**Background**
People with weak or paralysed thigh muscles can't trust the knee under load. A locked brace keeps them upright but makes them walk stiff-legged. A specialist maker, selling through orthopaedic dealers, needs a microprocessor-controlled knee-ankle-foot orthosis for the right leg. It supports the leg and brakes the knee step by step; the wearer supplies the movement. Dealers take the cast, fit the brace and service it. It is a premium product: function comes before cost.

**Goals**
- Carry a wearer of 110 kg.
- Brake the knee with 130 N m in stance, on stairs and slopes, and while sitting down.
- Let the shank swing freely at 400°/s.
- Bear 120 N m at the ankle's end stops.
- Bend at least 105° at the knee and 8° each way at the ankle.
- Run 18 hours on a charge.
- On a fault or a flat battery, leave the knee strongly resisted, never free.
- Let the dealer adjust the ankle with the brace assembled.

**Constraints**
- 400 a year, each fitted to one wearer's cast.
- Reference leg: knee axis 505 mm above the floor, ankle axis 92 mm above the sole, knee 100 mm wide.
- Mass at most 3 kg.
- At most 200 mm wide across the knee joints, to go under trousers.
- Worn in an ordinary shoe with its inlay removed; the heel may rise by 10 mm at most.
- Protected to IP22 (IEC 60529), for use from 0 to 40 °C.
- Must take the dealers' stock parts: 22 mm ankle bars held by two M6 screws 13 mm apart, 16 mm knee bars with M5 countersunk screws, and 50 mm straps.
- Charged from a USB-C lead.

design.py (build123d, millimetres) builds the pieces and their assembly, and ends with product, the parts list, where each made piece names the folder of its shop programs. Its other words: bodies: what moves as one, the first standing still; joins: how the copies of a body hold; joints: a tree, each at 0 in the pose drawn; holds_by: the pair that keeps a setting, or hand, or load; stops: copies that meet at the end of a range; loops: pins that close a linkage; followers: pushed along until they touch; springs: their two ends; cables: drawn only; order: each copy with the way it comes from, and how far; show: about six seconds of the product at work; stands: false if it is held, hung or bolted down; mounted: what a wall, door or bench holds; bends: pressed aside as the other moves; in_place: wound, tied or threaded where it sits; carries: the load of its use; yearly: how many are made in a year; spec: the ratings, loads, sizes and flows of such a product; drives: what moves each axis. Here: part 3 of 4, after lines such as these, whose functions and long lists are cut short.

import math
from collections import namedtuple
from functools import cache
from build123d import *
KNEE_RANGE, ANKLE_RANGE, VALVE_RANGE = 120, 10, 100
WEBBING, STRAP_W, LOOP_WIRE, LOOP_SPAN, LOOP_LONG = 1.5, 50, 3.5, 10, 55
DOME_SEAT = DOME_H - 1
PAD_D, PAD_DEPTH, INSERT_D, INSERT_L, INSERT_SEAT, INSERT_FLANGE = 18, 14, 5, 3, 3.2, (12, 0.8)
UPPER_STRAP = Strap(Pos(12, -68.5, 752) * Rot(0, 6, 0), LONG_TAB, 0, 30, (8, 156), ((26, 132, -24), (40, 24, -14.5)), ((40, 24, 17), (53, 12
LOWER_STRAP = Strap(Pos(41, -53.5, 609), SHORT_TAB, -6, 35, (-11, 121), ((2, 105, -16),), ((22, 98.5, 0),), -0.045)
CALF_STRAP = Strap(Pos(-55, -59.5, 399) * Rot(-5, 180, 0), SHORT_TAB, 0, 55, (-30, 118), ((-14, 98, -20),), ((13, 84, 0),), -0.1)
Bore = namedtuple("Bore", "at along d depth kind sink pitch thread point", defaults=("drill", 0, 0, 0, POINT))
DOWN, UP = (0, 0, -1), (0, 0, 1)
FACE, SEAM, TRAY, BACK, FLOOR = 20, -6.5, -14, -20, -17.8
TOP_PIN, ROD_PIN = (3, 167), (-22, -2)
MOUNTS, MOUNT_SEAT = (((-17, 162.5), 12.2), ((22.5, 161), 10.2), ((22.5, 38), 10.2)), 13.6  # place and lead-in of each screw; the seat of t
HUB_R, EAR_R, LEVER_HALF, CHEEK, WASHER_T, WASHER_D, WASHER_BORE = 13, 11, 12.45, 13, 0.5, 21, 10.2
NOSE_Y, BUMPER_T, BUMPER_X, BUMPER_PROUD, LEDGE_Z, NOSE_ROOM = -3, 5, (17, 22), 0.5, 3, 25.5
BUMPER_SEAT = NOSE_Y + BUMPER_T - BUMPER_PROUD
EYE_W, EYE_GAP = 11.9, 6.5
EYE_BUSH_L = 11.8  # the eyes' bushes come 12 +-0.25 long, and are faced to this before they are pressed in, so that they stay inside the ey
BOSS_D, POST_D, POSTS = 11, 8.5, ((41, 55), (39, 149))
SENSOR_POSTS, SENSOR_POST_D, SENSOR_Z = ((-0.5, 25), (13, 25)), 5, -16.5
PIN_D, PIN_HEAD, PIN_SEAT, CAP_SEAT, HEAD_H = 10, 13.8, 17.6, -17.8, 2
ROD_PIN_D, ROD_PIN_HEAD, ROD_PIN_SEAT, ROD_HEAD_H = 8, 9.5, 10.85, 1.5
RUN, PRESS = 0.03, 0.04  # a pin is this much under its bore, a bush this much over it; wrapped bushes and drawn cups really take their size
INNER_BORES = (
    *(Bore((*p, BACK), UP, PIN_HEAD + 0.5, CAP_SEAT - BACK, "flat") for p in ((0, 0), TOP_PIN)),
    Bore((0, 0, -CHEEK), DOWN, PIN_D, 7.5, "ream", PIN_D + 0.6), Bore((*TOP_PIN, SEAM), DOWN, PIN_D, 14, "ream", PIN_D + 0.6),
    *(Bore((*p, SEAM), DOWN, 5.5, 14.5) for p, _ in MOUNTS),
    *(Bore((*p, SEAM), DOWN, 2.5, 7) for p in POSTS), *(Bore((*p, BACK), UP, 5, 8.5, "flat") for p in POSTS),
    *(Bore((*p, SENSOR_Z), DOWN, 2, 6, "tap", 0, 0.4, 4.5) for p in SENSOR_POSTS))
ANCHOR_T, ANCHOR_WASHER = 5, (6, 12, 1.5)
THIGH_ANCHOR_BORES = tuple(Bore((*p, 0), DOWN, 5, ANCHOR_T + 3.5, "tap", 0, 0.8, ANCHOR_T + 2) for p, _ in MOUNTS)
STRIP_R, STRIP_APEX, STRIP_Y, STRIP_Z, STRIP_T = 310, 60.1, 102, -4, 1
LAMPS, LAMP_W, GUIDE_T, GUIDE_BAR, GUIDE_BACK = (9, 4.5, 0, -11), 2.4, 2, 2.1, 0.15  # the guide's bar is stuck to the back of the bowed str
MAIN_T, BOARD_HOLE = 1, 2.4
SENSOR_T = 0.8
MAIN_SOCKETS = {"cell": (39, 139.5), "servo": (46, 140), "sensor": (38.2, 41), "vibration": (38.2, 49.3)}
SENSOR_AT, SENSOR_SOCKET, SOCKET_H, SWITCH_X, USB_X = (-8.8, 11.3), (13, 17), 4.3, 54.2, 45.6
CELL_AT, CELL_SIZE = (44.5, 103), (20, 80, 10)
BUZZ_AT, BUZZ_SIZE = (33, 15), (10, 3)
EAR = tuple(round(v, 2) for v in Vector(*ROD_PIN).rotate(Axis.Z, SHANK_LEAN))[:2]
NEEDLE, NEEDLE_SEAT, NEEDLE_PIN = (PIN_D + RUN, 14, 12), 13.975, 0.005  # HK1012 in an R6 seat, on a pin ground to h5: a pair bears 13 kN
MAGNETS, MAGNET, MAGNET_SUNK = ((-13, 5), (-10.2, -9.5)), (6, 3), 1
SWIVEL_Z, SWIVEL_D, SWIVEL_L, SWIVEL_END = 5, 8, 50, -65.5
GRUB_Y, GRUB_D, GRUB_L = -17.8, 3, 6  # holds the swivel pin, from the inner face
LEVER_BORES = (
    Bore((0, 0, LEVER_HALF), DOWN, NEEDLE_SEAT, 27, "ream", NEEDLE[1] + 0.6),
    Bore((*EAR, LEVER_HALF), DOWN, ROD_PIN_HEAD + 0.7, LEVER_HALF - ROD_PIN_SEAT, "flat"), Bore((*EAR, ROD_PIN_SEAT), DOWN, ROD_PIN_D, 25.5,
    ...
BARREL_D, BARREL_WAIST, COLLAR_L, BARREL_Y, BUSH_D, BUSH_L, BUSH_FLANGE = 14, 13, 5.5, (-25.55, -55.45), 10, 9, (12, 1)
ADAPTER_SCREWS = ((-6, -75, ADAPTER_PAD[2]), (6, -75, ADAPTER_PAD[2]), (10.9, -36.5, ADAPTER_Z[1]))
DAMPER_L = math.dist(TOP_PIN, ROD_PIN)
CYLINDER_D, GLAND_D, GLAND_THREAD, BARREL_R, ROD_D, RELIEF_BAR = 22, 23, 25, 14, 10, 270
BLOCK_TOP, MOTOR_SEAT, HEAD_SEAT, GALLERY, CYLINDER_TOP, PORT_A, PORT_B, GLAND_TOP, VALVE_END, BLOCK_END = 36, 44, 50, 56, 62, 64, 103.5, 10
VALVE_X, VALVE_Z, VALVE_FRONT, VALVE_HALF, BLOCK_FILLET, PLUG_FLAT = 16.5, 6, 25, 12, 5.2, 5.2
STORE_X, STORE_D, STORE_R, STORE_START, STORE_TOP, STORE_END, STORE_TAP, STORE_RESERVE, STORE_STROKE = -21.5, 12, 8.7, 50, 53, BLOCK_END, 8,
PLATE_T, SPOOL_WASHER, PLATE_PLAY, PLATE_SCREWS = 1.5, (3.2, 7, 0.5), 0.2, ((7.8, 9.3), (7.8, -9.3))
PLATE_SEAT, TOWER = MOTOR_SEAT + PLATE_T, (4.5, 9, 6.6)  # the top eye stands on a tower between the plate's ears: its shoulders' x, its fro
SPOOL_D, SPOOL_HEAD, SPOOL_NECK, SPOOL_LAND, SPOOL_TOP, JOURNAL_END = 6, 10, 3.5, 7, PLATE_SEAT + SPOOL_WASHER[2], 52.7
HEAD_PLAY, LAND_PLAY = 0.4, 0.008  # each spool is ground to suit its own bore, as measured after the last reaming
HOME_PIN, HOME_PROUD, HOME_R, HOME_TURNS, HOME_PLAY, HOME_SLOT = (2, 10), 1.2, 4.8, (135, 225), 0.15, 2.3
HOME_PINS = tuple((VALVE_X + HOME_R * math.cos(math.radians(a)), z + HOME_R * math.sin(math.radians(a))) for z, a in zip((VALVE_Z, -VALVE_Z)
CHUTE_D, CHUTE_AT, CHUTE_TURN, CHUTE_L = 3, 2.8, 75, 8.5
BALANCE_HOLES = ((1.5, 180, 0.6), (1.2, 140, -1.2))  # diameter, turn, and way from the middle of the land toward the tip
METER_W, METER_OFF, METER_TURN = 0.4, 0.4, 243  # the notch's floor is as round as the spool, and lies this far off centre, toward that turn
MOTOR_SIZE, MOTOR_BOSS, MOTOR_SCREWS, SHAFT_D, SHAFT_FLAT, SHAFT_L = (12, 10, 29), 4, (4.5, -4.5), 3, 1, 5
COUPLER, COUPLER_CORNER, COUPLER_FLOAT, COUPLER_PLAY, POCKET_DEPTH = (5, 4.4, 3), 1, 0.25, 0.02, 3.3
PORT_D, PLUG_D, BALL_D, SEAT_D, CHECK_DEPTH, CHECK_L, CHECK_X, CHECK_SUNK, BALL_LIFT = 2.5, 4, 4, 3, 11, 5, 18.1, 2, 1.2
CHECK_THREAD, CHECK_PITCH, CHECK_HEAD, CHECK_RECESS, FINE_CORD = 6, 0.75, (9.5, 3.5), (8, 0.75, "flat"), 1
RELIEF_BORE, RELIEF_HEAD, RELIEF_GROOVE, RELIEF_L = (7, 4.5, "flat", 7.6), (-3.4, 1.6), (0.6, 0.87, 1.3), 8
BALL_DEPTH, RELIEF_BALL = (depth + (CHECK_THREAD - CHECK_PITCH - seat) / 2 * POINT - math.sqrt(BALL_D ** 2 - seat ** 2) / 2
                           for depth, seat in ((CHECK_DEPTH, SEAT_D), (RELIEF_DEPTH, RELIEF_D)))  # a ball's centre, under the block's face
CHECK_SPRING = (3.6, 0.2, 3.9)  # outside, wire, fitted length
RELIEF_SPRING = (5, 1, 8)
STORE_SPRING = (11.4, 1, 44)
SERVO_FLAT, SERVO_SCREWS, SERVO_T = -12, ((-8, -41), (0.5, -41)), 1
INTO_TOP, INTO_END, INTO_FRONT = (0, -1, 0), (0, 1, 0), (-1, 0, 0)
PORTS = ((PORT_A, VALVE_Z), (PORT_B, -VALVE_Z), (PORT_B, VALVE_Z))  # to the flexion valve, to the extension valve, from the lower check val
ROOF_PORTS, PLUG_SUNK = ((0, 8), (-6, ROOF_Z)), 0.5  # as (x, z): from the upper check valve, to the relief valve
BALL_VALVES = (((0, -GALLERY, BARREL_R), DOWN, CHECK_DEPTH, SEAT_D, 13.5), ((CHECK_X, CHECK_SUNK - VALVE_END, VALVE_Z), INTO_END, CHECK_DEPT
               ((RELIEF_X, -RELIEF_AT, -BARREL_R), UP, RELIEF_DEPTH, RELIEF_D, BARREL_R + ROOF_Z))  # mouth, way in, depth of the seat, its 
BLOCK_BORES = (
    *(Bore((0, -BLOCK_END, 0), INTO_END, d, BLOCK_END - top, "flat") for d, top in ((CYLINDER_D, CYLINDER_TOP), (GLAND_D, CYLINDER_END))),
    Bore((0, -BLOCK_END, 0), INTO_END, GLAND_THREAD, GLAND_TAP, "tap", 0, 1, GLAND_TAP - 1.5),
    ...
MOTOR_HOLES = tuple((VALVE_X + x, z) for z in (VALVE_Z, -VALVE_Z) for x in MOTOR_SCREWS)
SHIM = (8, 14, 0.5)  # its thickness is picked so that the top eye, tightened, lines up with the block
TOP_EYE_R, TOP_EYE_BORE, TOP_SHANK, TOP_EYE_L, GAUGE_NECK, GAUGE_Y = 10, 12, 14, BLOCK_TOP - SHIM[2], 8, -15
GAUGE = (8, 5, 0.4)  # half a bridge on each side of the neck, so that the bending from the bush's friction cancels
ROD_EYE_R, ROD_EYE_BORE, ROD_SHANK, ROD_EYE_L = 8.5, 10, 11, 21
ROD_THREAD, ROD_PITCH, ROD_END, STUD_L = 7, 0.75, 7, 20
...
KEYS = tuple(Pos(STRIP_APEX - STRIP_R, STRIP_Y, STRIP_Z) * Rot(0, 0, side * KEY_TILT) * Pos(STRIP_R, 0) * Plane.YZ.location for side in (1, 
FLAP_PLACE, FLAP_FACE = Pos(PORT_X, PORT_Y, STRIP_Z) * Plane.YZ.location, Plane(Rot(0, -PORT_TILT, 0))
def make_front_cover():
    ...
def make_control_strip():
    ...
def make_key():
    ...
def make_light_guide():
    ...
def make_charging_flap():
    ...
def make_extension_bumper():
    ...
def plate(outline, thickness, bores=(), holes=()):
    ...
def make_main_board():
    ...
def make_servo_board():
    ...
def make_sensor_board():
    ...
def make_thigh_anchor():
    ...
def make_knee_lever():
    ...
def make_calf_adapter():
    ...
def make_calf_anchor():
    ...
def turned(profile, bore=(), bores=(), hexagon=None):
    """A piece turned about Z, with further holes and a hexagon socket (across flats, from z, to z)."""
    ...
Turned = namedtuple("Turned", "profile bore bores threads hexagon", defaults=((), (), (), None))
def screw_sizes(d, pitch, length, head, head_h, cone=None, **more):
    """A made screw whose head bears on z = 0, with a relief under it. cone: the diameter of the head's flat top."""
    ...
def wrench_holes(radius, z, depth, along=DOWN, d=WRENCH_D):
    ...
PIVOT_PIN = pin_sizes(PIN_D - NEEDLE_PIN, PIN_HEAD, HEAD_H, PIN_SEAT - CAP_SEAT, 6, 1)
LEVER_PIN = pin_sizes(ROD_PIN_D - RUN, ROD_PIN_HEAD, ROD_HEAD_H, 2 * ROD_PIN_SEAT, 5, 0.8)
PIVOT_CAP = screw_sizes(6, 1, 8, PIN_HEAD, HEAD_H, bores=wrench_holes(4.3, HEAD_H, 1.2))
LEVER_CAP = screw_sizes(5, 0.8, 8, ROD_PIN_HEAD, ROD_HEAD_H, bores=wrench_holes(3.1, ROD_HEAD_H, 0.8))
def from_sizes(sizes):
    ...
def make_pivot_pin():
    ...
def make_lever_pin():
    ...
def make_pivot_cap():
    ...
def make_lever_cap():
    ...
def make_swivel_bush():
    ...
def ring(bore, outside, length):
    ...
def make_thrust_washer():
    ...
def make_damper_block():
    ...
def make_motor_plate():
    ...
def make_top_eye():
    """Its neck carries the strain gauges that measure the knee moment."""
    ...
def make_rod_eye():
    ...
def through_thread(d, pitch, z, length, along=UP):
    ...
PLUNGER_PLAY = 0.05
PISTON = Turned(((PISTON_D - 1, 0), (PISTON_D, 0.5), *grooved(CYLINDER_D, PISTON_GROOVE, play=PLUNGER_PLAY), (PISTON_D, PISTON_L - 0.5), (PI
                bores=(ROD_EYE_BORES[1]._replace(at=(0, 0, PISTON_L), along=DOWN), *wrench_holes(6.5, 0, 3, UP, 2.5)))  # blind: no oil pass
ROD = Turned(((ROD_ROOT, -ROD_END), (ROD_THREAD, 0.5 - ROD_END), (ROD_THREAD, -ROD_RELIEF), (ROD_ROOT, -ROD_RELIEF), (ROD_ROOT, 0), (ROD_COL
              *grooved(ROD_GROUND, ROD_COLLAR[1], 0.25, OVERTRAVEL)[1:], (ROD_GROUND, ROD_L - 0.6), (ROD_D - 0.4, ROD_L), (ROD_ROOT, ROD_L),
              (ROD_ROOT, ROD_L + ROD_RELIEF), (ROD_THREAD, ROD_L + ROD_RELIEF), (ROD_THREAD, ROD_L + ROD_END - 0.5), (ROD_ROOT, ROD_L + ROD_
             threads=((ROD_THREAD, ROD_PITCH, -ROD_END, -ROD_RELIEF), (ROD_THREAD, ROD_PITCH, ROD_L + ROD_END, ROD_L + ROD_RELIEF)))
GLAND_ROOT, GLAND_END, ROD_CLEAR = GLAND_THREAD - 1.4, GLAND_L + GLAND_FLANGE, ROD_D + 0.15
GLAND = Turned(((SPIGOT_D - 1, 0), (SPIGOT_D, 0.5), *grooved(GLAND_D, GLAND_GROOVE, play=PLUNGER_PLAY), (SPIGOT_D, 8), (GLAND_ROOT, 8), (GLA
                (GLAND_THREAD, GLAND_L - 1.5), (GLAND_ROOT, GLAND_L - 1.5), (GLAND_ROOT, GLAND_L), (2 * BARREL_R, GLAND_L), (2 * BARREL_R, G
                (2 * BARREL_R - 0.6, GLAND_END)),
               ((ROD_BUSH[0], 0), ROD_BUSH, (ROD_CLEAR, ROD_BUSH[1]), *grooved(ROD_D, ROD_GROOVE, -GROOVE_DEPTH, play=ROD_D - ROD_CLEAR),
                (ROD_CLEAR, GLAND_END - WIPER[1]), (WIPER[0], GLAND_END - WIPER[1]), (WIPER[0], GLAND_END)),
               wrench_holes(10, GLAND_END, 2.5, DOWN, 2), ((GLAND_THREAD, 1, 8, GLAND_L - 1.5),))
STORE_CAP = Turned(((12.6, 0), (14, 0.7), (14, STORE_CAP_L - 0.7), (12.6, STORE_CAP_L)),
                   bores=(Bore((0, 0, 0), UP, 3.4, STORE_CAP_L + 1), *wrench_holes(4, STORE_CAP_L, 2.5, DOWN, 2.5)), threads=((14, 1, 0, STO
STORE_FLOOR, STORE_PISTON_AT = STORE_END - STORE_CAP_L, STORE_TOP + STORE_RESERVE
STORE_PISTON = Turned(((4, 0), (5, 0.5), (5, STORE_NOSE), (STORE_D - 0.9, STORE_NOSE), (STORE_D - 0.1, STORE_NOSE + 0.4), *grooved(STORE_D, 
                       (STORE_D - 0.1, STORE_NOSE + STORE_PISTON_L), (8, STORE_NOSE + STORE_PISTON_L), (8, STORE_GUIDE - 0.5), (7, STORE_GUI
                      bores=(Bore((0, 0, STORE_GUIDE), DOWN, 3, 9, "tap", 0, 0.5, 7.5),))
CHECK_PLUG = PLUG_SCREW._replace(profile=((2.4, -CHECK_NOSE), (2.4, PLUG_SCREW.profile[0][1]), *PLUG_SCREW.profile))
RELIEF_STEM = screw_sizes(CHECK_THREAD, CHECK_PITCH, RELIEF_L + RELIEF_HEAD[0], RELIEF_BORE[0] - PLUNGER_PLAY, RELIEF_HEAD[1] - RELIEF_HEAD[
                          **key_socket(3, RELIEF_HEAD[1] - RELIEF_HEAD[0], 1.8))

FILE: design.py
RELIEF_SCREW = RELIEF_STEM._replace(profile=(*RELIEF_STEM.profile[:-2], *grooved(RELIEF_BORE[0], *RELIEF_GROOVE, PLUNGER_PLAY), *RELIEF_STEM.profile[-2:]))
GALLERY_PLUG = screw_sizes(10, 1, 5.5, 14, 3, bores=(Bore((0, 0, 3), DOWN, 4, 3.5),), hexagon=(4, 0.2, 3))


def spool_sizes(port):
    head, land, length = SPOOL_HEAD - HEAD_PLAY, SPOOL_D - LAND_PLAY, round(port + SPOOL_LAND / 2 - SPOOL_TOP, 2)
    seat, journal = HEAD_SEAT - SPOOL_TOP - 0.2, round(JOURNAL_END - SPOOL_TOP, 2)
    return Turned(((head - 0.6, 0), (head, 0.3), (head, seat), (land, seat), *grooved(SPOOL_D, *SPOOL_GROOVE, LAND_PLAY), (land, journal),
                   (SPOOL_NECK, journal + 1), (SPOOL_NECK, length - SPOOL_LAND - 1), (land, length - SPOOL_LAND), (land, length - 0.2), (land - 0.4, length)),
                  bores=tuple(Bore(tuple(Vector(SPOOL_D / 2 + 0.1, 0, length - SPOOL_LAND / 2 + aside).rotate(Axis.Z, turn)),
                                   tuple(Vector(INTO_FRONT).rotate(Axis.Z, turn)), d, SPOOL_D + 1) for d, turn, aside in BALANCE_HOLES))


FLEXION_SPOOL, EXTENSION_SPOOL = spool_sizes(PORT_A), spool_sizes(PORT_B)
SHUT_TURN = 90 - VALVE_RANGE  # at the end of its range a spool's chute faces its port
DRIVE_SLOT, DRIVE_Y = (SHAFT_D + 2 * COUPLER_FLOAT, SHAFT_D / 2 + SHAFT_FLAT + COUPLER_PLAY), (SHAFT_FLAT - SHAFT_D / 2) / 2
DRIVE_POCKET = (COUPLER[0] + COUPLER_PLAY, COUPLER[1] + 2 * COUPLER_FLOAT)
METER_CENTRE = Vector(METER_OFF, 0).rotate(Axis.Z, METER_TURN)


def home_arc(pin_turn):
    """The middle of the arc in the head: the dowel's way, seen on the spool, moved in by the play."""
    return Edge.make_circle(HOME_R - HOME_PLAY, start_angle=pin_turn - SHUT_TURN - VALVE_RANGE, end_angle=pin_turn - SHUT_TURN)


def spool(sizes, pin_turn):
    """A rotary throttle: a notch, then a chute, comes round to the port and lets the oil along the spool to the gallery."""
    length = sizes.profile[-1][1]
    with BuildPart() as part:
        add(from_sizes(sizes))
        with BuildSketch(level(length)):
            with PolarLocations(CHUTE_AT, 2, CHUTE_TURN):
                Circle(CHUTE_D / 2)
        extrude(amount=-CHUTE_L, mode=Mode.SUBTRACT)
        with BuildSketch(level(length - SPOOL_LAND / 2)):
            Rectangle(SPOOL_D, SPOOL_D, rotation=CHUTE_TURN, align=Align.MIN)
            with Locations(METER_CENTRE):
                Circle(SPOOL_D / 2, mode=Mode.SUBTRACT)
        extrude(amount=METER_W / 2, both=True, mode=Mode.SUBTRACT)
        with BuildSketch():  # pocket for the coupler
            RectangleRounded(*DRIVE_POCKET, COUPLER_CORNER)
        extrude(amount=POCKET_DEPTH, mode=Mode.SUBTRACT)
        with BuildSketch():
            SlotArc(home_arc(pin_turn), HOME_PIN[0])
        extrude(amount=HEAD_SEAT - SPOOL_TOP, mode=Mode.SUBTRACT)
    return part.part


def make_valve_coupler():
    with BuildPart() as coupler:
        with BuildSketch():
            RectangleRounded(*COUPLER[:2], COUPLER_CORNER)
            with Locations((0, DRIVE_Y)):
                Rectangle(*DRIVE_SLOT, mode=Mode.SUBTRACT)
        extrude(amount=COUPLER[2])
    return coupler.part


def make_relief_screw():
    return from_sizes(RELIEF_SCREW)


def make_check_plug():
    return from_sizes(CHECK_PLUG)


def make_gallery_plug():
    return from_sizes(GALLERY_PLUG)


def make_piston():
    return from_sizes(PISTON)


def make_piston_rod():
    with BuildPart() as rod:
        add(from_sizes(ROD))
        with BuildSketch():
            Rectangle(2 * ROD_COLLAR[0], 2 * ROD_COLLAR[0])
            Rectangle(ROD_FLATS, 2 * ROD_COLLAR[0], mode=Mode.SUBTRACT)
        extrude(amount=ROD_COLLAR[1], mode=Mode.SUBTRACT)
    return rod.part


def make_gland():
    return from_sizes(GLAND)


def make_accumulator_cap():
    return from_sizes(STORE_CAP)


def make_accumulator_piston():
    return from_sizes(STORE_PISTON)


def make_flexion_spool():
    return spool(FLEXION_SPOOL, HOME_TURNS[0])


def make_extension_spool():
    return spool(EXTENSION_SPOOL, HOME_TURNS[1])


def coil(sizes):
    outside, wire, length = sizes
    return ring(outside - 2 * wire, outside, length)


def make_accumulator_spring():
    return coil(STORE_SPRING)


def make_check_spring():
    return coil(CHECK_SPRING)


def make_relief_spring():
    return coil(RELIEF_SPRING)


def make_ankle_spring():
    return coil(ANKLE_SPRING)


# ================================================================ follower
def follower_half(x, disc_from, disc_to):
    """A disc in its own layer, and at x a shank of the full thickness that tapers over the bar's pocket."""
    half, bar = SHANK_W / 2, BAR_W / 2 + 0.03
    with BuildPart() as part:
        with BuildSketch() as outline:
            Circle(DISC_R)
            add(rounded(((x - half, 0, 0), (x + half, 0, 0), (x + half, SHANK_END, 1), (x - half, SHANK_END, 1))))
            fillet(outline.vertices().filter_by(lambda v: 5 < v.Y < DISC_R), 6)
        extrude(amount=FOLLOWER_T)
        with Locations((0, SHANK_STEP, disc_from if disc_from else disc_to)):
            Box(50, 50, 20, align=(Align.CENTER, Align.MAX, Align.MAX if disc_from else Align.MIN), mode=Mode.SUBTRACT)
        split(bisect_by=Plane(origin=(0, BAR_START, FOLLOWER_T), z_dir=(0, FOLLOWER_T - SHANK_TIP_T, SHANK_END - BAR_START)), keep=Keep.BOTTOM)
        extrude(rounded(((x - bar, BAR_START, 2.6), (x + bar, BAR_START, 2.6), (x + bar, 60, 0), (x - bar, 60, 0))), BAR_T, mode=Mode.SUBTRACT)
    return part.part

def make_follower_upper_half():
    with BuildPart() as half:
        add(follower_half(UPPER_X, RING_T + COLLAR_T, FOLLOWER_T))
        with BuildSketch(level(FLANGE_T)):
            Circle(FOLLOWER_HUB / 2)
        extrude(amount=RING_T + COLLAR_T - FLANGE_T)
        drill(UPPER_BORES)
    return half.part


def make_follower_lower_half():
    with BuildPart() as half:
        add(follower_half(LOWER_X, 0, RING_T))
        drill(LOWER_BORES)
    return half.part


def bar_outline(width, start, end):
    return (-width / 2, start, BAR_CORNER), (width / 2, start, BAR_CORNER), (width / 2, end, BAR_CORNER), (-width / 2, end, BAR_CORNER)


def make_follower_bar():
    return plate(bar_outline(BAR_W, BAR_START, BAR_END), BAR_T, BAR_BORES)


FOLLOWER_BUSH = Turned(((RING_BORE - 0.5, RECESS + 0.1), (RING_BORE + 0.05, RECESS + 0.5), (RING_BORE + 0.05, RING_T),
                        (FLANGE_D, RING_T), (FLANGE_D, RING_T + COLLAR_T - 0.03)),
                       ((FOLLOWER_HUB + 0.12, RECESS + 0.1), (FOLLOWER_HUB + 0.12, RING_T + COLLAR_T - 0.03)))
FOLLOWER_SCREW = screw_sizes(10, 1, FOLLOWER_T - FLANGE_T, FLANGE_D, FLANGE_T, bores=(Bore((0, 0, FLANGE_T), DOWN, 8, 0.3), Bore((0, 0, FLANGE_T), DOWN, 5, 16)),
                             hexagon=(5, FLANGE_T - FOLLOWER_T, FLANGE_T))


def make_follower_bush():
    return from_sizes(FOLLOWER_BUSH)


def make_follower_washer():
    return ring(FOLLOWER_HUB + 0.3, FLANGE_D, WASHER_T)


def make_follower_screw():
    return from_sizes(FOLLOWER_SCREW)


# ================================================================ ankle
def flute_path():
    with BuildLine(level(ANKLE_HALF + FLUTE_R - FLUTE_DEPTH)) as path:
        bend = CenterArc((0, 0), FLUTE_BEND, 180 + CHANNEL_TILT, 180 - 2 * CHANNEL_TILT)
        for end, lean in ((0, CHANNEL_TILT), (1, -CHANNEL_TILT)):
            PolarLine(bend @ end, CHANNEL_TOP + 6, 90 + lean)
    return path.wire()


def make_ankle_body():
    slope = math.tan(math.radians(CHANNEL_TILT))
    side, top = CHANNEL_X + ANKLE_HALF, CHANNEL_TOP + 6
    foot, head = side + slope * ANKLE_BOTTOM, side + slope * top
    with BuildPart() as body:
        extrude(rounded(((-head, top, 0), (-foot, ANKLE_BOTTOM, ANKLE_CORNER), (foot, ANKLE_BOTTOM, ANKLE_CORNER), (head, top, 0))), ANKLE_HALF, both=True)
        fillet(body.edges().filter_by(lambda e: abs(e.center().Z) > 1 and e.center().Y < top - 1), ANKLE_EDGE)
        for channel in CHANNELS:  # each tube ends square to its channel
            split(bisect_by=Plane(channel).offset(CHANNEL_TOP), keep=Keep.BOTTOM)
        half = NOTCH_W / 2
        extrude(rounded(((-half, top, 0), (-half, NOTCH_Y, 2.6), (half, NOTCH_Y, 2.6), (half, top, 0))), 10, both=True, mode=Mode.SUBTRACT)
        half = POCKET_HALF
        pocket = ((-half, top, 0), (-half, SHIN_Y[0], POCKET_R), (half, SHIN_Y[0], POCKET_R), (half, top, 0))
        extrude(rounded(pocket, level(SHIN_FACE - SHIN_T)), 12, mode=Mode.SUBTRACT)
        with Locations(*(Pos(end) * Rot(-90, 0, 0) for end in POCKET_RELIEF_ENDS)):
            Cylinder(POCKET_RELIEF, top, align=(Align.CENTER, Align.CENTER, Align.MIN), mode=Mode.SUBTRACT)
            Sphere(POCKET_RELIEF, mode=Mode.SUBTRACT)
        extrude(rounded(pocket, level(ANKLE_HALF - POCKET_BEVEL)), 3, taper=-45, mode=Mode.SUBTRACT)
        path = flute_path()  # a groove between the tubes and the middle
        sweep(Plane(origin=path @ 0, z_dir=path % 0) * Face(Wire.make_circle(FLUTE_R)), path, mode=Mode.SUBTRACT)
        with Locations((0, SLOT_Y)):  # slot for the stirrup
            Cylinder(SLOT_R, SLOT_W, mode=Mode.SUBTRACT)
        drill((*ANKLE_BORES, *CHANNEL_BORES))
    return body.part


def stirrup_outline(stock=0):
    """The stirrup's head, its crowned shoulders and its leg, with that much on each of the leg's edges."""
    with BuildSketch() as outline:
        side = ((STIRRUP_SHOULDER, 0, 0), (STIRRUP_SHOULDER, SHOULDER_END, 3), STIRRUP_TAPER[0], *((x + stock, y, r) for x, y, r in STIRRUP_TAPER[1:]))
        add(rounded((*side, *((-x, y, r) for x, y, r in reversed(side)))))
        with BuildSketch(mode=Mode.SUBTRACT):
            Rectangle(60, -2 * SHOULDER_END)
            with Locations(CROWN, (-CROWN.X, CROWN.Y)):
                Circle(CROWN_R, mode=Mode.SUBTRACT)
        Circle(STIRRUP_R)
        fillet(outline.vertices().filter_by(lambda v: abs(math.hypot(v.X, v.Y) - STIRRUP_R) < 0.01 and v.Y < -1), 1.5)
    return outline.sketch


def make_stirrup():
    with BuildPart() as stirrup:
        extrude(stirrup_outline(), STIRRUP_T / 2, both=True)
        drill(STIRRUP_BORES)
    return stirrup.part


def make_shin_bar():
    return plate(bar_outline(SHIN_W, *SHIN_Y), SHIN_T, SHIN_BORES)


SLEEVE_NUT = Turned(((JOINT_D - RUN - 0.8, -2 * JOINT_SEAT), (JOINT_D - RUN, 0.4 - 2 * JOINT_SEAT), (JOINT_D - RUN, 0), (NUT_HEAD, 0), (NUT_HEAD, 1.2),
                     (NUT_HEAD - 0.6, 1.5)),
                    bores=(through_thread(8, 1, -2 * JOINT_SEAT, 2 * JOINT_SEAT + 1.5), *wrench_holes(6.5, 1.5, 0.8)))
ANKLE_SCREW = screw_sizes(8, 1, 11, JOINT_HEAD, 2.8, (7.5, 1.4), bores=(Bore((0, 0, 2.8), DOWN, 4, 3.5),), hexagon=(4, 0, 2.8))
STEM_END = ADJUSTER_AT - PIN_TRAVEL
STOP_PIN = Turned(((STOP_PIN_D - 0.4, -PIN_TIP), (STOP_PIN_D, 0.2 - PIN_TIP), (STOP_PIN_D, COLLAR_AT - 1), (STOP_PIN_D + 0.6, COLLAR_AT), (COLLAR_D, COLLAR_AT),
                   (COLLAR_D, CHANNEL_FLOOR + COLLAR_H), (STEM_D + 0.5, CHANNEL_FLOOR + COLLAR_H), (STEM_D, CHANNEL_FLOOR + COLLAR_H + 0.25), (STEM_D, STEM_END - 0.2),
                   (STEM_D - 0.4, STEM_END)))


def make_ankle_washer():
    return ring(JOINT_D + 0.2, WASHER_D, WASHER_T)


def make_sleeve_nut():
    return from_sizes(SLEEVE_NUT)


def make_ankle_screw():
    return from_sizes(ANKLE_SCREW)


def make_stop_pin():
    return from_sizes(STOP_PIN)


# ================================================================ bought parts
def screw(d, length, head, head_h, style, drive):
    """style: cap, button or sunk, whose head_h is its rim's. drive: across the points of six lobes; negative, across a hexagon's flats."""
    top = 0 if style == "sunk" else head_h
    crown = {"cap": ((d, 0), (head, 0), (head, head_h - 0.5), (head - 1, head_h)), "sunk": ((d, -(head - d) / 2 - head_h), (head, -head_h), (head, 0)),
             "button": ((d, 0), (head, 0), (head, 0.15 * head_h), (0.85 * head, 0.55 * head_h), (0.6 * head, 0.9 * head_h), (0.42 * head, head_h))}[style]
    with BuildPart() as part:
        revolve(half_section(((0.8 * d, -length), (d, 0.1 * d - length), *crown)), Axis.Z)
        with BuildSketch(level(top)):
            if drive < 0:
                RegularPolygon(-drive / 2, 6, major_radius=False)
            else:
                Circle(drive / 2)
                with PolarLocations(0.54 * drive, 6):
                    Circle(0.18 * drive, mode=Mode.SUBTRACT)
        extrude(amount=-0.33 * d, mode=Mode.SUBTRACT)
    return part.part


def grub(d, length, key):
    """A set screw, from z = 0 down."""
    return turned(((0.8 * d, -length), (d, 0.1 * d - length), (d, 0)), hexagon=(key, 0, -min(length / 2, 4)))


def o_ring(bore, cord):
    with BuildPart() as part:
        Torus((bore + cord) / 2, cord / 2)
    return part.part


def block(x, y, z, corner=0):
    with BuildPart() as part:
        Box(x, y, z, align=(Align.CENTER, Align.CENTER, Align.MIN))
        if corner:
            fillet(part.edges().filter_by(Axis.Y), corner)
    return part.part


def make_ball():
    with BuildPart() as ball:
        Sphere(BALL_D / 2)
    return ball.part


def make_wiper():
    """A steel case with a lip that stands out of it."""
    outside, length = WIPER
    return turned(((outside + PRESS, 0), (outside + PRESS, length), (ROD_D + 2.5, length), (ROD_D + 1, length + 1.5)),
                  ((ROD_D + 2, 0), (ROD_D + 2, length - 1), (ROD_D - 0.2, length + 1.5)))


MOTOR_TAPS = tuple(Bore((x, 0, 0), DOWN, 1.6, 3, "tap", 0, 0.35, 2.2) for x in MOTOR_SCREWS)


def make_gearmotor():
    """Gearbox, motor and encoder behind the face at z = 0."""
    wide, thick, long = MOTOR_SIZE
    with BuildPart() as motor:
        Box(wide, thick, 9, align=(Align.CENTER, Align.CENTER, Align.MAX))
        with BuildSketch(level(-9)):
            Circle(wide / 2)
            Rectangle(wide, thick, mode=Mode.INTERSECT)
        extrude(amount=-15)
        with Locations((0, 0, -24)):
            Box(wide, thick, 1, align=(Align.CENTER, Align.CENTER, Align.MAX))
            Cylinder(4.5, long - 24, align=(Align.CENTER, Align.CENTER, Align.MAX))
        Cylinder((MOTOR_BOSS - RUN) / 2, 0.7, align=(Align.CENTER, Align.CENTER, Align.MIN))
        drill(MOTOR_TAPS)
        with Locations((0, 0, -3)):
            Cylinder(SHAFT_D / 2 + 0.02, 4, align=(Align.CENTER, Align.CENTER, Align.MIN), mode=Mode.SUBTRACT)
    return motor.part


def make_motor_shaft():
    with BuildPart() as shaft:
        with BuildSketch(level(-3)):
            Circle(SHAFT_D / 2)
        extrude(amount=SHAFT_L + 3)
        with Locations((0, SHAFT_FLAT, 0.75)):
            Box(4, 2, 8, align=(Align.CENTER, Align.MIN, Align.MIN), mode=Mode.SUBTRACT)
    return shaft.part


# ================================================================ assembly
STRAPS = (UPPER_STRAP, LOWER_STRAP, CALF_STRAP)
STRAP_SCREWS = [place for strap in STRAPS for place in strap_screws(strap)]
VALVES = [station(0, VALVE_X, z) for z in (VALVE_Z, -VALVE_Z)]  # flexion, extension
CHECKS = [DAMPER * Plane(origin=at, z_dir=-Vector(along)).location for at, along, *_ in BALL_VALVES]  # upper, lower, relief: on the block's face, Z outward
TO_FRONT = Rot(0, 90, 0)
SHUT = Rot(0, 0, SHUT_TURN)

if __name__ == "__main__":
    thrust_washer, dome_washer, loop, short_tab, key = make_thrust_washer(), make_dome_washer(), make_loop(), make_short_tab(), make_key()
    pivot_pin, pivot_cap, swivel_bush, follower_bar, stop_pin = make_pivot_pin(), make_pivot_cap(), make_swivel_bush(), make_follower_bar(), make_stop_pin()
    ankle_spring, check_spring, ball, gearmotor, motor_shaft = make_ankle_spring(), make_check_spring(), make_ball(), make_gearmotor(), make_motor_shaft()
    mount_screw, adapter_screw = screw(5, 40, 8.5, 5, "cap", 4.5), screw(5, 16, 9.3, 0.1, "sunk", 4.5)
    stirrup_screw, motor_screw, plate_screw = screw(4, 10, 8.4, 0.5, "sunk", 3.9), screw(1.6, 3, 3, 0.3, "sunk", 1.5), screw(2.5, 6, 4.5, 2.5, "cap", -2)
    bar_screw, shin_screw = screw(5, 10, 9.3, 0.55, "sunk", 4.5), screw(6, 12, 11.3, 0.1, "sunk", 5.6)
    strap_screw, board_screw, cover_screw = screw(4, 8, 7.6, 2.2, "button", -2.5), screw(2, 4, 4, 1.6, "cap", -1.3), screw(2.2, 13, 4.2, 1.8, "cap", -1.3)
    needle_bearing, adjuster, anchor_washer, ankle_washer = ring(*NEEDLE), grub(ADJUSTER[0], ADJUSTER[2], 5), ring(*ANCHOR_WASHER), make_ankle_washer()
    check_plug, check_ring, port_plug, coupler = make_check_plug(), o_ring(CHECK_THREAD, FINE_CORD), ring(0, PLUG_D + PRESS, PLUG_D), make_valve_coupler()
    flange_d, flange_t = INSERT_FLANGE
    insert = turned(((flange_d, -flange_t), (flange_d, 0), (INSERT_D + PRESS, 0), (INSERT_D + PRESS, INSERT_L)), ((4, -flange_t), (4, INSERT_L)))
    spool_ring, spool_washer, home_pin, magnet = o_ring(SPOOL_D - 2 * FINE_CORD, FINE_CORD), ring(*SPOOL_WASHER), ring(0, *HOME_PIN), ring(0, *MAGNET)
    assembly = Compound(children=[
        make_foot_shell(),  # Foot shell-1
        make_insole(),  # Insole-1
        ANKLE * make_stirrup(),  # Stirrup-1
        FOOT_PLATE * make_foot_plate(),  # Foot plate-1
        *[ANKLE * Pos(0, y, STIRRUP_SEAT) * FLIP * stirrup_screw for y in STIRRUP_SCREWS],  # Stirrup screw
        ANKLE * Pos(0, 0, -STIRRUP_T / 2) * ring(JOINT_D, STIRRUP_BORE + PRESS, STIRRUP_T),  # Ankle bush-1
        ANKLE * make_ankle_body(),  # Ankle body-1
        ANKLE * FLIP * Pos(0, 0, JOINT_SEAT) * make_sleeve_nut(),  # Sleeve nut-1
        ANKLE * Pos(0, 0, JOINT_SEAT) * make_ankle_screw(),  # Ankle screw-1
        *[ANKLE * c * stop_pin for c in CHANNELS],  # Stop pin
        *[ANKLE * c * Pos(0, 0, CHANNEL_FLOOR + COLLAR_H) * ankle_spring for c in CHANNELS],  # Ankle spring
        *[ANKLE * c * Pos(0, 0, ADJUSTER_AT + ADJUSTER[2]) * adjuster for c in CHANNELS],  # Adjusting screw
        ANKLE * Pos(0, 0, SHIN_FACE - SHIN_T) * make_shin_bar(),  # Shin bar-1
        *[ANKLE * Pos(0, y, SHIN_FACE) * shin_screw for y in SHIN_SCREWS],  # Shin screw
        *[ANKLE * side * Pos(0, 0, SLOT_W / 2 - WASHER_T) * ankle_washer for side in (Pos(), FLIP)],  # Ankle washer
        *[UNIT * side * Pos(0, 0, CHEEK - WASHER_T) * thrust_washer for side in (Pos(), FLIP)],  # Thrust washer
        *[DAMPER * side * Pos(0, 0, EYE_GAP - WASHER_T) * thrust_washer for side in (Pos(), FLIP)],  # Thrust washer
        make_calf_shell(),  # Calf shell-1
        make_outer_calf_liner(),  # Outer calf liner-1
        make_inner_calf_liner(),  # Inner calf liner-1
        make_thigh_shell(),  # Thigh shell-1
        make_outer_thigh_liner(),  # Outer thigh liner-1
        make_inner_thigh_liner(),  # Inner thigh liner-1
        UPPER_STRAP.frame * make_upper_strap(),  # Upper strap-1
        LOWER_STRAP.frame * make_lower_strap(),  # Lower strap-1
        CALF_STRAP.frame * make_calf_strap(),  # Calf strap-1
        UPPER_STRAP.frame * Rot(0, 0, UPPER_STRAP.tab_turn) * make_long_tab(),  # Long tab-1
        *[s.frame * Rot(0, 0, s.tab_turn) * short_tab for s in STRAPS[1:]],  # Short tab
        *[s.frame * loop_place(s) * loop for s in STRAPS],  # Loop
        *[place * Pos(0, 0, -INSERT_SEAT) * insert for place in STRAP_SCREWS],  # Insert
        *[place * Pos(0, 0, WEBBING) * dome_washer for place in STRAP_SCREWS],  # Dome washer
        *[place * Pos(0, 0, WEBBING + DOME_SEAT) * strap_screw for place in STRAP_SCREWS],  # Strap screw
        UPPER * make_follower_upper_half(),  # Follower upper half-1
        LOWER * make_follower_lower_half(),  # Follower lower half-1
        LOWER * make_follower_bush(),  # Follower bush-1
        LOWER * Pos(0, 0, RECESS - WASHER_T) * make_follower_washer(),  # Follower washer-1
        UPPER * Pos(0, 0, FLANGE_T) * FLIP * make_follower_screw(),  # Follower screw-1
        *[place * follower_bar for place in BAR_PLACES],  # Follower bar
        *[place * Pos(0, y) * FLIP * bar_screw for place in BAR_PLACES for y in BAR_SCREWS],  # Bar screw
        *[ANKLE * Pos(0, y, SHIN_FACE) * bar_screw for y in LAP_SCREWS],  # Bar screw
        *[LEVER * Pos(*p) * adapter_screw for p in ADAPTER_SCREWS],  # Adapter screw
        TAIL * make_calf_anchor(),  # Calf anchor-1
        LEVER * make_calf_adapter(),  # Calf adapter-1
        *[LEVER * Pos(0, y, SWIVEL_Z) * Rot(turn, 0, 0) * swivel_bush for y, turn in zip(BARREL_Y, (-90, 90))],  # Swivel bush
        LEVER * Pos(0, SWIVEL_END, SWIVEL_Z) * Rot(-90, 0, 0) * turned(((SWIVEL_D - 1, 0), (SWIVEL_D, 1), (SWIVEL_D, SWIVEL_L - 1), (SWIVEL_D - 1, SWIVEL_L))),  # Swivel pin-1
        LEVER * make_knee_lever(),  # Knee lever-1
        *[LEVER * side * Pos(0, 0, LEVER_HALF - 0.3 - NEEDLE[2]) * needle_bearing for side in (Pos(), FLIP)],  # Needle bearing
        *[LEVER * Pos(*p, MAGNET_SUNK - LEVER_HALF) * magnet for p in MAGNETS],  # Angle magnet
        LEVER * Pos(0, GRUB_Y, SWIVEL_Z - SWIVEL_D / 2 - GRUB_L) * FLIP * grub(GRUB_D, GRUB_L, 1.5),  # Set screw-1
        LEVER * Pos(*EAR, ROD_PIN_SEAT) * make_lever_pin(),  # Lever pin-1
        LEVER * Pos(*EAR, -ROD_PIN_SEAT) * FLIP * make_lever_cap(),  # Lever cap-1
        ANCHOR * make_thigh_anchor(),  # Thigh anchor-1
        *[ANCHOR * Pos(*p) * anchor_washer for p, _ in MOUNTS],  # Anchor washer
        UNIT * make_inner_housing(),  # Inner housing-1
        UNIT * make_outer_housing(),  # Outer housing-1
        *[UNIT * Pos(*p, MOUNT_SEAT) * mount_screw for p, _ in MOUNTS],  # Mounting screw
        *[UNIT * Pos(*p, PIN_SEAT) * pivot_pin for p in ((0, 0), TOP_PIN)],  # Pivot pin
        *[UNIT * Pos(*p, CAP_SEAT) * FLIP * pivot_cap for p in ((0, 0), TOP_PIN)],  # Pivot cap
        UNIT * Pos(sum(BUMPER_X) / 2, BUMPER_SEAT, (LEDGE_Z + SEAM) / 2) * Rot(90, 0, 0) * make_extension_bumper(),  # Extension bumper-1
        UNIT * make_front_cover(),  # Front cover-1
        UNIT * make_control_strip(),  # Control strip-1
        *[UNIT * place * key for place in KEYS],  # Key
        UNIT * Pos(STRIP_APEX - GUIDE_BACK, STRIP_Y, STRIP_Z - GUIDE_T / 2) * make_light_guide(),  # Light guide-1
        UNIT * FLAP_PLACE * make_charging_flap(),  # Charging flap-1
        UNIT * Pos(0, 0, SEAM) * make_main_board(),  # Main board-1
        *[UNIT * Pos(*p, BACK + 8.5) * FLIP * cover_screw for p in POSTS],  # Cover screw
        UNIT * Pos(*CELL_AT, FLOOR + 0.1) * block(*CELL_SIZE, 2),  # Battery-1
        UNIT * Pos(*BUZZ_AT, FLOOR) * ring(0, *BUZZ_SIZE),  # Vibration motor-1
        UNIT * Pos(0, 0, SENSOR_Z) * make_sensor_board(),  # Sensor board-1
        *[UNIT * Pos(*p, SENSOR_Z + SENSOR_T) * board_screw for p in SENSOR_POSTS],  # Board screw
        *[DAMPER * Pos(*p, SERVO_FLAT - SERVO_T) * FLIP * board_screw for p in SERVO_SCREWS],  # Board screw
        DAMPER * Pos(0, 0, SERVO_FLAT - SERVO_T) * make_servo_board(),  # Servo board-1
        DAMPER * make_damper_block(),  # Damper block-1
        DAMPER * make_top_eye(),  # Top eye-1
        DAMPER * Pos(0, 0, -EYE_BUSH_L / 2) * ring(PIN_D + RUN, TOP_EYE_BORE + PRESS, EYE_BUSH_L),  # Top eye bush-1
        *[DAMPER * Pos(side * GAUGE_NECK / 2, GAUGE_Y) * Rot(0, side * 90, 0) * block(*GAUGE) for side in (-1, 1)],  # Strain gauge
        station(TOP_EYE_L) * ring(*SHIM),  # Eye shim-1
        station(BLOCK_TOP - STUD_L / 2 + 0.2) * FLIP * turned(((6.5, -STUD_L), (8, 0.8 - STUD_L), (8, -0.8), (6.5, 0))),  # Stud-1
        station(MOTOR_SEAT) * make_motor_plate(),  # Motor plate-1
        *[station(MOTOR_SEAT, *p) * FLIP * plate_screw for p in PLATE_SCREWS],  # Plate screw
        *[station(PLATE_SEAT, *p) * motor_screw for p in MOTOR_HOLES],  # Motor screw

        *[station(PLATE_SEAT - HOME_PROUD, *p) * home_pin for p in HOME_PINS],  # Home pin
        *[v * Pos(0, 0, PLATE_SEAT) * spool_washer for v in VALVES],  # Spool washer
        *[v * Pos(0, 0, MOTOR_SEAT) * gearmotor for v in VALVES],  # Valve motor
        *[v * SHUT * Pos(0, 0, MOTOR_SEAT) * motor_shaft for v in VALVES],  # Valve motor shaft
        *[v * SHUT * Pos(0, 0, SPOOL_TOP + POCKET_DEPTH - COUPLER[2]) * coupler for v in VALVES],  # Valve coupler
        VALVES[0] * SHUT * Pos(0, 0, SPOOL_TOP) * make_flexion_spool(),  # Flexion spool-1
        VALVES[1] * SHUT * Pos(0, 0, SPOOL_TOP) * make_extension_spool(),  # Extension spool-1
        *[v * Pos(0, 0, SPOOL_TOP + SPOOL_GROOVE[0] + SPOOL_GROOVE[2] / 2) * spool_ring for v in VALVES],  # Spool seal
        *[c * Pos(0, 0, -depth) * ball for c, depth in zip(CHECKS, (BALL_DEPTH, BALL_DEPTH, RELIEF_BALL))],  # Check ball
        *[c * Pos(0, 0, -CHECK_L - CHECK_SPRING[2]) * check_spring for c in CHECKS[:2]],  # Check spring
        *[c * Pos(0, 0, -CHECK_RECESS[1] / 2) * check_ring for c in CHECKS[:2]],  # Plug ring
        *[c * check_plug for c in CHECKS[:2]],  # Check plug
        CHECKS[2] * Pos(0, 0, -RELIEF_L - RELIEF_SPRING[2]) * make_relief_spring(),  # Relief spring-1
        CHECKS[2] * Pos(0, 0, RELIEF_HEAD[0]) * make_relief_screw(),  # Relief screw-1
        CHECKS[2] * Pos(0, 0, RELIEF_HEAD[0] + RELIEF_GROOVE[0] + RELIEF_GROOVE[2] / 2) * o_ring(RELIEF_BORE[0] - 2 * FINE_CORD, FINE_CORD),  # Relief seal-1
        *[DAMPER * Pos(VALVE_FRONT - PLUG_D, -s, z) * TO_FRONT * port_plug for s, z in PORTS],  # Port plug
        *[station(BLOCK_TOP + PLUG_SUNK, *p) * port_plug for p in ROOF_PORTS],  # Port plug
        DAMPER * Pos(VALVE_FRONT, -GALLERY) * TO_FRONT * ring(*SEAL_RING),  # Sealing ring-1
        DAMPER * Pos(VALVE_FRONT + SEAL_RING[2], -GALLERY) * TO_FRONT * make_gallery_plug(),  # Gallery plug-1
        station(STORE_FLOOR, STORE_X) * make_accumulator_cap(),  # Accumulator cap-1
        station(STORE_PISTON_AT, STORE_X) * make_accumulator_piston(),  # Accumulator piston-1
        station(STORE_FLOOR - STORE_SPRING[2], STORE_X) * make_accumulator_spring(),  # Accumulator spring-1
        station(STORE_PISTON_AT + STORE_GROOVE + GROOVE_W / 2, STORE_X) * o_ring(9, CORD),  # Accumulator seal-1
        station(GLAND_TOP) * make_gland(),  # Gland-1
        station(GLAND_TOP) * ring(ROD_D + RUN, ROD_BUSH[0] + PRESS, ROD_BUSH[1]),  # Rod bush-1
        station(GLAND_TOP + ROD_GROOVE + GROOVE_W / 2) * o_ring(9.75, CORD),  # Rod seal-1
        station(GLAND_TOP + GLAND_END - WIPER[1]) * make_wiper(),  # Wiper-1
        station(GLAND_TOP + GLAND_GROOVE + GROOVE_W / 2) * o_ring(20, CORD),  # Gland seal-1
        station(PISTON_TOP + PISTON_GROOVE + GROOVE_W / 2) * o_ring(19, CORD),  # Piston seal-1
        station(PISTON_TOP) * make_piston(),  # Piston-1
        station(PISTON_TOP + PISTON_L) * make_piston_rod(),  # Piston rod-1
        DAMPER * Pos(0, -DAMPER_L) * make_rod_eye(),  # Rod eye-1
        DAMPER * Pos(0, -DAMPER_L, -EYE_BUSH_L / 2) * ring(ROD_PIN_D, ROD_EYE_BORE + PRESS, EYE_BUSH_L),  # Rod eye bush-1
    ])


# ================================================================ product
def each(name, *numbers):
    return [f"{name}-{k}" for k in numbers or (1,)]


def ones(*names):
    return [f"{name}-1" for name in names]


def spot(frame, *at):
    return [round(v, 3) for v in (frame * Pos(*at) if at else frame).position]


def way(frame, *along):
    return [round(v, 5) for v in (frame * Pos(*along)).position - frame.position]


def tapped(bores):
    return [{"male": False, "d": b.d, "pitch": b.pitch, "from": list(b.at), "to": list(Vector(b.at) + Vector(b.along) * b.thread)} for b in bores if b.kind == "tap"]


def made(name, material, finish, bores=(), threads=(), **more):
    listed = tapped(bores) + [{"male": True, "d": d, "pitch": pitch, "from": [0, 0, a], "to": [0, 0, b]} for d, pitch, a, b in threads]
    return {name: {"folder": name.lower().replace(" ", "_"), "material": material, "finish": finish, **({"threads": listed} if listed else {}), **more}}


def lathed(name, material, finish, sizes):
    return made(name, material, finish, sizes.bores, sizes.threads)


def threaded(name, d, pitch, start, length):
    return {"bought": f"{name}, A4-80, with locking patch", "material": "stainless steel 316", "finish": "polished steel",
            "threads": [{"male": True, "d": d, "pitch": pitch, "from": [0, 0, -start], "to": [0, 0, -length]}]}


def put(copies, frame, along, travel, **more):
    """A step of the assembly: the copies come from that direction of the frame."""
    return {"put": [copies] if isinstance(copies, str) else copies, "from": way(frame, *along), "travel": travel, **more}


def first(copy):
    return {"put": [copy]}


def wire(d, finish, *points):
    return {"d": d, "finish": finish, "through": [[body, spot(frame, *at), way(frame, *along)] for body, frame, at, along in points]}


def socket(body, frame, place, top):
    """The end of a lead in an upright socket on a board whose top lies at that height."""
    return body, frame, (*place, top + SOCKET_H), DOWN


def cores(d, colours, plug, *points):
    """Single wires side by side, from a part in the tray to its socket on the main board."""
    asides = [(k - (len(colours) - 1) / 2) * (d + 0.25) for k in range(len(colours))]
    return [wire(d, f"{colour} plastic", *(("thigh", UNIT * (Pos(-aside, 0) if along == Y_AXIS else Pos(0, aside)), at, along) for at, along in points),
                 socket("thigh", UNIT * Pos(0, aside), MAIN_SOCKETS[plug], SEAM + MAIN_T)) for colour, aside in zip(colours, asides)]


def insert_steps(*numbers):
    return [put(f"Insert-{n}", STRAP_SCREWS[n - 1], DOWN, 15) for n in numbers]


def strap_steps(k, tab, strap):
    """The tab with its loop, then the strap, on the k-th pair of inserts."""
    outer, inner = STRAP_SCREWS[2 * k - 2], STRAP_SCREWS[2 * k - 1]
    fix = lambda place, n: [put(f"Dome washer-{n}", place, UP, 15), put(f"Strap screw-{n}", place, UP, 15)]
    return [{"group": f"tab {k}", "steps": [first(f"Loop-{k}"), {"put": [tab], "in_place": "threaded"}]}, put(f"@tab {k}", outer, UP, 25), *fix(outer, 2 * k - 1),
            {"put": [strap], "in_place": "threaded"}, *fix(inner, 2 * k)]


ALUMINIUM, STAINLESS, HARD, ACETAL = "aluminium 7075-T6", "stainless steel 303", "stainless steel 420", "acetal (POM)"
TITANIUM, STRONG_TITANIUM = "titanium grade 2", "titanium grade 5"
# Lever, anchors, ankle body, adapter, shin bar and stirrup would yield or tire in grade 2: they are of 7075, titanium grade 5, plated 42CrMo4 and hardened 420
# The corners of the lever's window see 235 MPa at the rated 130 N m, and 90 in level walking.
TOUGH = "alloy steel 42CrMo4"
CARBON, CLOTH, BRIGHT, GREY = "#2e2f31 plastic", "#19191a plastic", "polished steel", "#aaa6a2 paint"
SERVO = "12 mm DC servo motor 3 V 1 W, geared 100:1, with magnetic encoder and 6-pin plug"
X_AXIS, Y_AXIS, BACKWARD, BELOW = (1, 0, 0), (0, 1, 0), (-1, 0, 0), (0, -1, 0)
WORLD = Pos()
CALF_LINERS, THIGH_LINERS = ((f"Outer {part} liner", f"Inner {part} liner") for part in ("calf", "thigh"))

product = {
    "name": "Microprocessor knee-ankle-foot orthosis, right leg",
    "yearly": 400,
    "pieces": {
        **made("Foot shell", "PA12", "#232324 plastic"), **made("Calf shell", "PA12", CARBON), **made("Thigh shell", "PA12", CARBON),
        **made("Insole", "foam", "#2a2a2b plastic"), **{k: v for name in (*CALF_LINERS, *THIGH_LINERS) for k, v in made(name, "foam", CLOTH).items()},
        **{k: v for name in ("Upper strap", "Lower strap", "Calf strap", "Long tab", "Short tab") for k, v in made(name, "fabric", "#333335 plastic", flexible=True).items()},
        **made("Loop", "stainless steel 304", BRIGHT), **made("Dome washer", ACETAL, "black plastic"),  # loops and check springs are of hard-drawn wire
        **made("Stirrup", HARD, BRIGHT, STIRRUP_BORES), **made("Ankle body", STRONG_TITANIUM, BRIGHT, (*ANKLE_BORES, *CHANNEL_BORES)), **made("Shin bar", HARD, BRIGHT),
        **lathed("Sleeve nut", STAINLESS, BRIGHT, SLEEVE_NUT), **lathed("Ankle screw", STAINLESS, BRIGHT, ANKLE_SCREW), **made("Stop pin", HARD, BRIGHT),
        **made("Ankle spring", "spring steel", "steel"), **made("Foot plate", ALUMINIUM, "black anodised aluminium"),
        **made("Thrust washer", ACETAL, "white plastic"), **made("Ankle washer", ACETAL, "white plastic"),  # washers are picked by thickness for 0.05 of play
        **made("Follower upper half", ALUMINIUM, BRIGHT, UPPER_BORES), **made("Follower lower half", ALUMINIUM, BRIGHT, LOWER_BORES),
        **made("Follower bush", ACETAL, "white plastic"), **made("Follower washer", ACETAL, "white plastic"), **made("Follower bar", TITANIUM, BRIGHT),
        **lathed("Follower screw", STAINLESS, BRIGHT, FOLLOWER_SCREW),
        **made("Calf anchor", ALUMINIUM, "anodised aluminium", CALF_ANCHOR_BORES), **made("Thigh anchor", ALUMINIUM, "anodised aluminium", THIGH_ANCHOR_BORES),
        **made("Calf adapter", TOUGH, BRIGHT), **made("Swivel bush", "brass C360", "brass"), **made("Knee lever", ALUMINIUM, BRIGHT, LEVER_BORES),
        **lathed("Lever pin", HARD, BRIGHT, LEVER_PIN), **lathed("Lever cap", STAINLESS, BRIGHT, LEVER_CAP),
        **lathed("Pivot pin", "case-hardening steel 16MnCr5", BRIGHT, PIVOT_PIN), **lathed("Pivot cap", STAINLESS, BRIGHT, PIVOT_CAP),
        **made("Inner housing", ALUMINIUM, GREY, INNER_BORES), **made("Outer housing", ALUMINIUM, GREY), **made("Extension bumper", "rubber NBR", "black rubber"),
        **made("Front cover", "PC-ABS", "#343436 plastic"), **made("Control strip", "PC", "black plastic"), **made("Key", "silicone", "black rubber"),
        **made("Light guide", "acrylic", "clear"), **made("Charging flap", "silicone", "#3c3c3e plastic"),
        **made("Main board", "FR4", "green plastic"), **made("Servo board", "FR4", "green plastic"), **made("Sensor board", "FR4", "green plastic"),
        **made("Damper block", ALUMINIUM, "anodised aluminium", BLOCK_BORES),
        **made("Top eye", ALUMINIUM, "aluminium", TOP_EYE_BORES), **made("Rod eye", TOUGH, "steel", ROD_EYE_BORES), **made("Valve coupler", "phosphor bronze", "bronze"),
        **made("Flexion spool", HARD, "steel"), **made("Extension spool", HARD, "steel"), **made("Check spring", "stainless steel 304", "steel"),
        **lathed("Accumulator cap", ALUMINIUM, "aluminium", STORE_CAP), **lathed("Accumulator piston", ACETAL, "white plastic", STORE_PISTON),
        **made("Accumulator spring", "spring steel", "steel"), **made("Relief spring", "spring steel", "steel"), **made("Motor plate", "stainless steel 304", "steel"),
        **lathed("Gland", ALUMINIUM, "anodised aluminium", GLAND),
        **lathed("Piston", "phosphor bronze", "bronze", PISTON), **lathed("Piston rod", HARD, BRIGHT, ROD),
        **lathed("Check plug", STAINLESS, "steel", CHECK_PLUG), **lathed("Relief screw", STAINLESS, "steel", RELIEF_SCREW),
        **lathed("Gallery plug", STAINLESS, "steel", GALLERY_PLUG),
        "Ankle bush": {"bought": "PTFE-lined plain bearing 12x14x4", "material": "steel", "finish": "bronze", "grams": 1.2},
        "Top eye bush": {"bought": f"PTFE-lined plain bearing 10x12x12, faced to {EYE_BUSH_L} long", "material": "steel", "finish": "bronze", "grams": 3},
        "Rod eye bush": {"bought": f"PTFE-lined plain bearing 8x10x12, faced to {EYE_BUSH_L} long", "material": "steel", "finish": "bronze", "grams": 2.5},
        "Rod bush": {"bought": "PTFE-lined plain bearing 10x12x6", "material": "steel", "finish": "bronze", "grams": 1.5},
        "Wiper": {"bought": "steel-cased rod wiper 10x16x3/4.5, NBR", "material": "rubber NBR", "finish": "black rubber", "grams": 1},
        "Spool washer": {"bought": "PTFE washer 3.2x7x0.5", "material": "PTFE", "finish": "white plastic"},
        "Needle bearing": {"bought": "drawn cup needle bearing HK1012 10x14x12", "material": "steel", "finish": "steel", "grams": 4.8},
        "Mounting screw": threaded("ISO 14579 hexalobular cap screw M5x40", 5, 0.8, 18, 40),
        "Adapter screw": threaded("ISO 14581 hexalobular countersunk screw M5x16", 5, 0.8, 2.3, 16),
        "Stirrup screw": threaded("ISO 14581 hexalobular countersunk screw M4x10", 4, 0.7, 2.7, 10),
        "Motor screw": threaded("ISO 14581 hexalobular countersunk screw M1.6x3", 1.6, 0.35, 1, 3),
        "Bar screw": threaded("ISO 14581 hexalobular countersunk screw M5x10", 5, 0.8, 2.7, 10),
        "Shin screw": threaded("ISO 14581 hexalobular countersunk screw M6x12", 6, 1, 2.8, 12),
        "Adjusting screw": threaded("DIN 913 fine-pitch set screw M10x1 x 8", ADJUSTER[0], ADJUSTER[1], 0, ADJUSTER[2]),
        "Sealing ring": {"bought": "DIN 7603 A sealing ring 10x13.5x1", "material": "aluminium 1050-H14", "finish": "aluminium"},
        "Eye shim": {"bought": "DIN 988 shim ring 8x14x0.5", "material": "stainless steel 304", "finish": "steel"},
        "Anchor washer": {"bought": "DIN 988 shim ring 6x12x1.5", "material": "stainless steel 304", "finish": "steel"},
        "Port plug": {"bought": "ball expander sealing plug 4 mm, 350 bar", "material": "stainless steel 304", "finish": "steel"},
        "Strap screw": {"bought": "ISO7380 M4x8", "finish": BRIGHT}, "Board screw": {"bought": "ISO7045 M2x4"}, "Cover screw": {"bought": "TAPPING 2.2x13"},
        "Insert": {"bought": "flanged brass insert M4, knurled barrel 5 x 3, flange 12", "material": "brass C360", "finish": "brass",
                   "threads": [{"male": False, "d": 4, "pitch": 0.7, "from": [0, 0, INSERT_L], "to": [0, 0, -INSERT_FLANGE[1]]}]},
        "Plate screw": {"bought": "ISO4762 M2.5x6"}, "Home pin": {"bought": "ISO2338 2x10"},
        "Stud": threaded("DIN 976 threaded stud M8x20", 8, 1.25, 0, STUD_L), "Set screw": {"bought": "ISO4026 M3x6"},
        "Swivel pin": {"bought": "ISO 8734 hardened dowel pin 8x50, C1", "material": HARD, "finish": "steel"},
        "Check ball": {"bought": "BALL 4"}, "Angle magnet": {"bought": "MAGNET 6x3"},
        **{name: {"bought": f"ORING {size}", "material": "rubber NBR"}
           for name, size in (("Piston seal", "19x1.8"), ("Gland seal", "20x1.8"), ("Rod seal", "9.75x1.8"), ("Accumulator seal", "9x1.8"), ("Spool seal", "4x1"),
                              ("Plug ring", "6x1"), ("Relief seal", "5x1"))},
        "Valve motor": {"bought": SERVO, "material": "steel", "finish": "steel", "grams": 10.5, "threads": tapped(MOTOR_TAPS)},
        "Valve motor shaft": {"bought": SERVO, "material": "steel", "finish": "steel", "grams": 0.5},
        "Battery": {"bought": "lithium-ion cell 102080, 3.7 V 1900 mAh, with protection circuit, thermistor and 3-pin plug", "finish": "#3a6ab0 plastic", "grams": 34},
        "Vibration motor": {"bought": "coin vibration motor 10 x 3 mm, 3 V 0.2 W, with 2-pin plug", "finish": "steel", "grams": 1},
        "Strain gauge": {"bought": "half-bridge foil strain gauge, 90 degree rosette of 1000 ohm, with leads", "finish": "#c07a20 plastic", "grams": 0.1},
    },
    "bodies": {
        "foot": [*ones("Foot shell", "Insole", "Foot plate", "Stirrup", "Ankle bush"), *each("Stirrup screw", 1, 2)],
        "shank": [*ones("Ankle body", "Sleeve nut", "Ankle screw", "Shin bar", "Calf shell", *CALF_LINERS, "Calf strap", "Follower lower half",
                        "Follower bush", "Follower washer", "Calf anchor", "Calf adapter", "Swivel pin", "Set screw", "Knee lever", "Lever pin", "Lever cap"),
                  *each("Ankle spring", 1, 2), *each("Adjusting screw", 1, 2), *each("Shin screw", 1, 2), *each("Ankle washer", 1, 2), "Short tab-2", "Loop-3",
                  *each("Insert", 5, 6), *each("Dome washer", 5, 6), *each("Strap screw", 5, 6), "Follower bar-2", *each("Bar screw", 3, 4, 5, 6, 7),
                  *each("Adapter screw", 1, 2, 3), *each("Angle magnet", 1, 2), *each("Swivel bush", 1, 2), *each("Needle bearing", 1, 2)],
        "thigh": [*ones("Thigh shell", *THIGH_LINERS, "Upper strap", "Lower strap", "Long tab", "Short tab", "Follower upper half", "Follower screw",
                        "Follower bar", "Thigh anchor", "Inner housing", "Outer housing", "Extension bumper", "Front cover", "Control strip", "Light guide",
                        "Charging flap", "Main board", "Battery", "Vibration motor", "Sensor board"),
                  *each("Loop", 1, 2), *each("Insert", 1, 2, 3, 4), *each("Dome washer", 1, 2, 3, 4), *each("Strap screw", 1, 2, 3, 4), *each("Bar screw", 1, 2),
                  *each("Thrust washer", 1, 2, 3, 4), *each("Mounting screw", 1, 2, 3), *each("Anchor washer", 1, 2, 3),
                  *each("Pivot pin", 1, 2), *each("Pivot cap", 1, 2), *each("Key", 1, 2), *each("Cover screw", 1, 2), *each("Board screw", 1, 2)],
        "damper": [*ones("Damper block", "Top eye", "Top eye bush", "Stud", "Eye shim", "Servo board", "Gallery plug", "Sealing ring",
                         "Accumulator cap", "Accumulator spring", "Relief spring", "Relief screw", "Relief seal", "Motor plate", "Gland", "Gland seal", "Rod bush",
                         "Rod seal", "Wiper"),
                   *(copy for name in ("Valve motor", "Plate screw", "Home pin", "Spool washer", "Check spring", "Check plug", "Plug ring") for copy in each(name, 1, 2)),
                   *each("Check ball", 1, 2, 3), *each("Port plug", 1, 2, 3, 4, 5), *each("Strain gauge", 1, 2),
                   *each("Board screw", 3, 4), *each("Motor screw", 1, 2, 3, 4)],
        "rod": ones("Piston", "Piston seal", "Piston rod", "Rod eye", "Rod eye bush"),
        "flexion spool": ones("Flexion spool", "Valve motor shaft", "Valve coupler", "Spool seal"),
        "extension spool": ["Extension spool-1", "Valve motor shaft-2", "Valve coupler-2", "Spool seal-2"],
        "accumulator": ones("Accumulator piston", "Accumulator seal"),
        "front pin": ["Stop pin-1"], "rear pin": ["Stop pin-2"],
    },
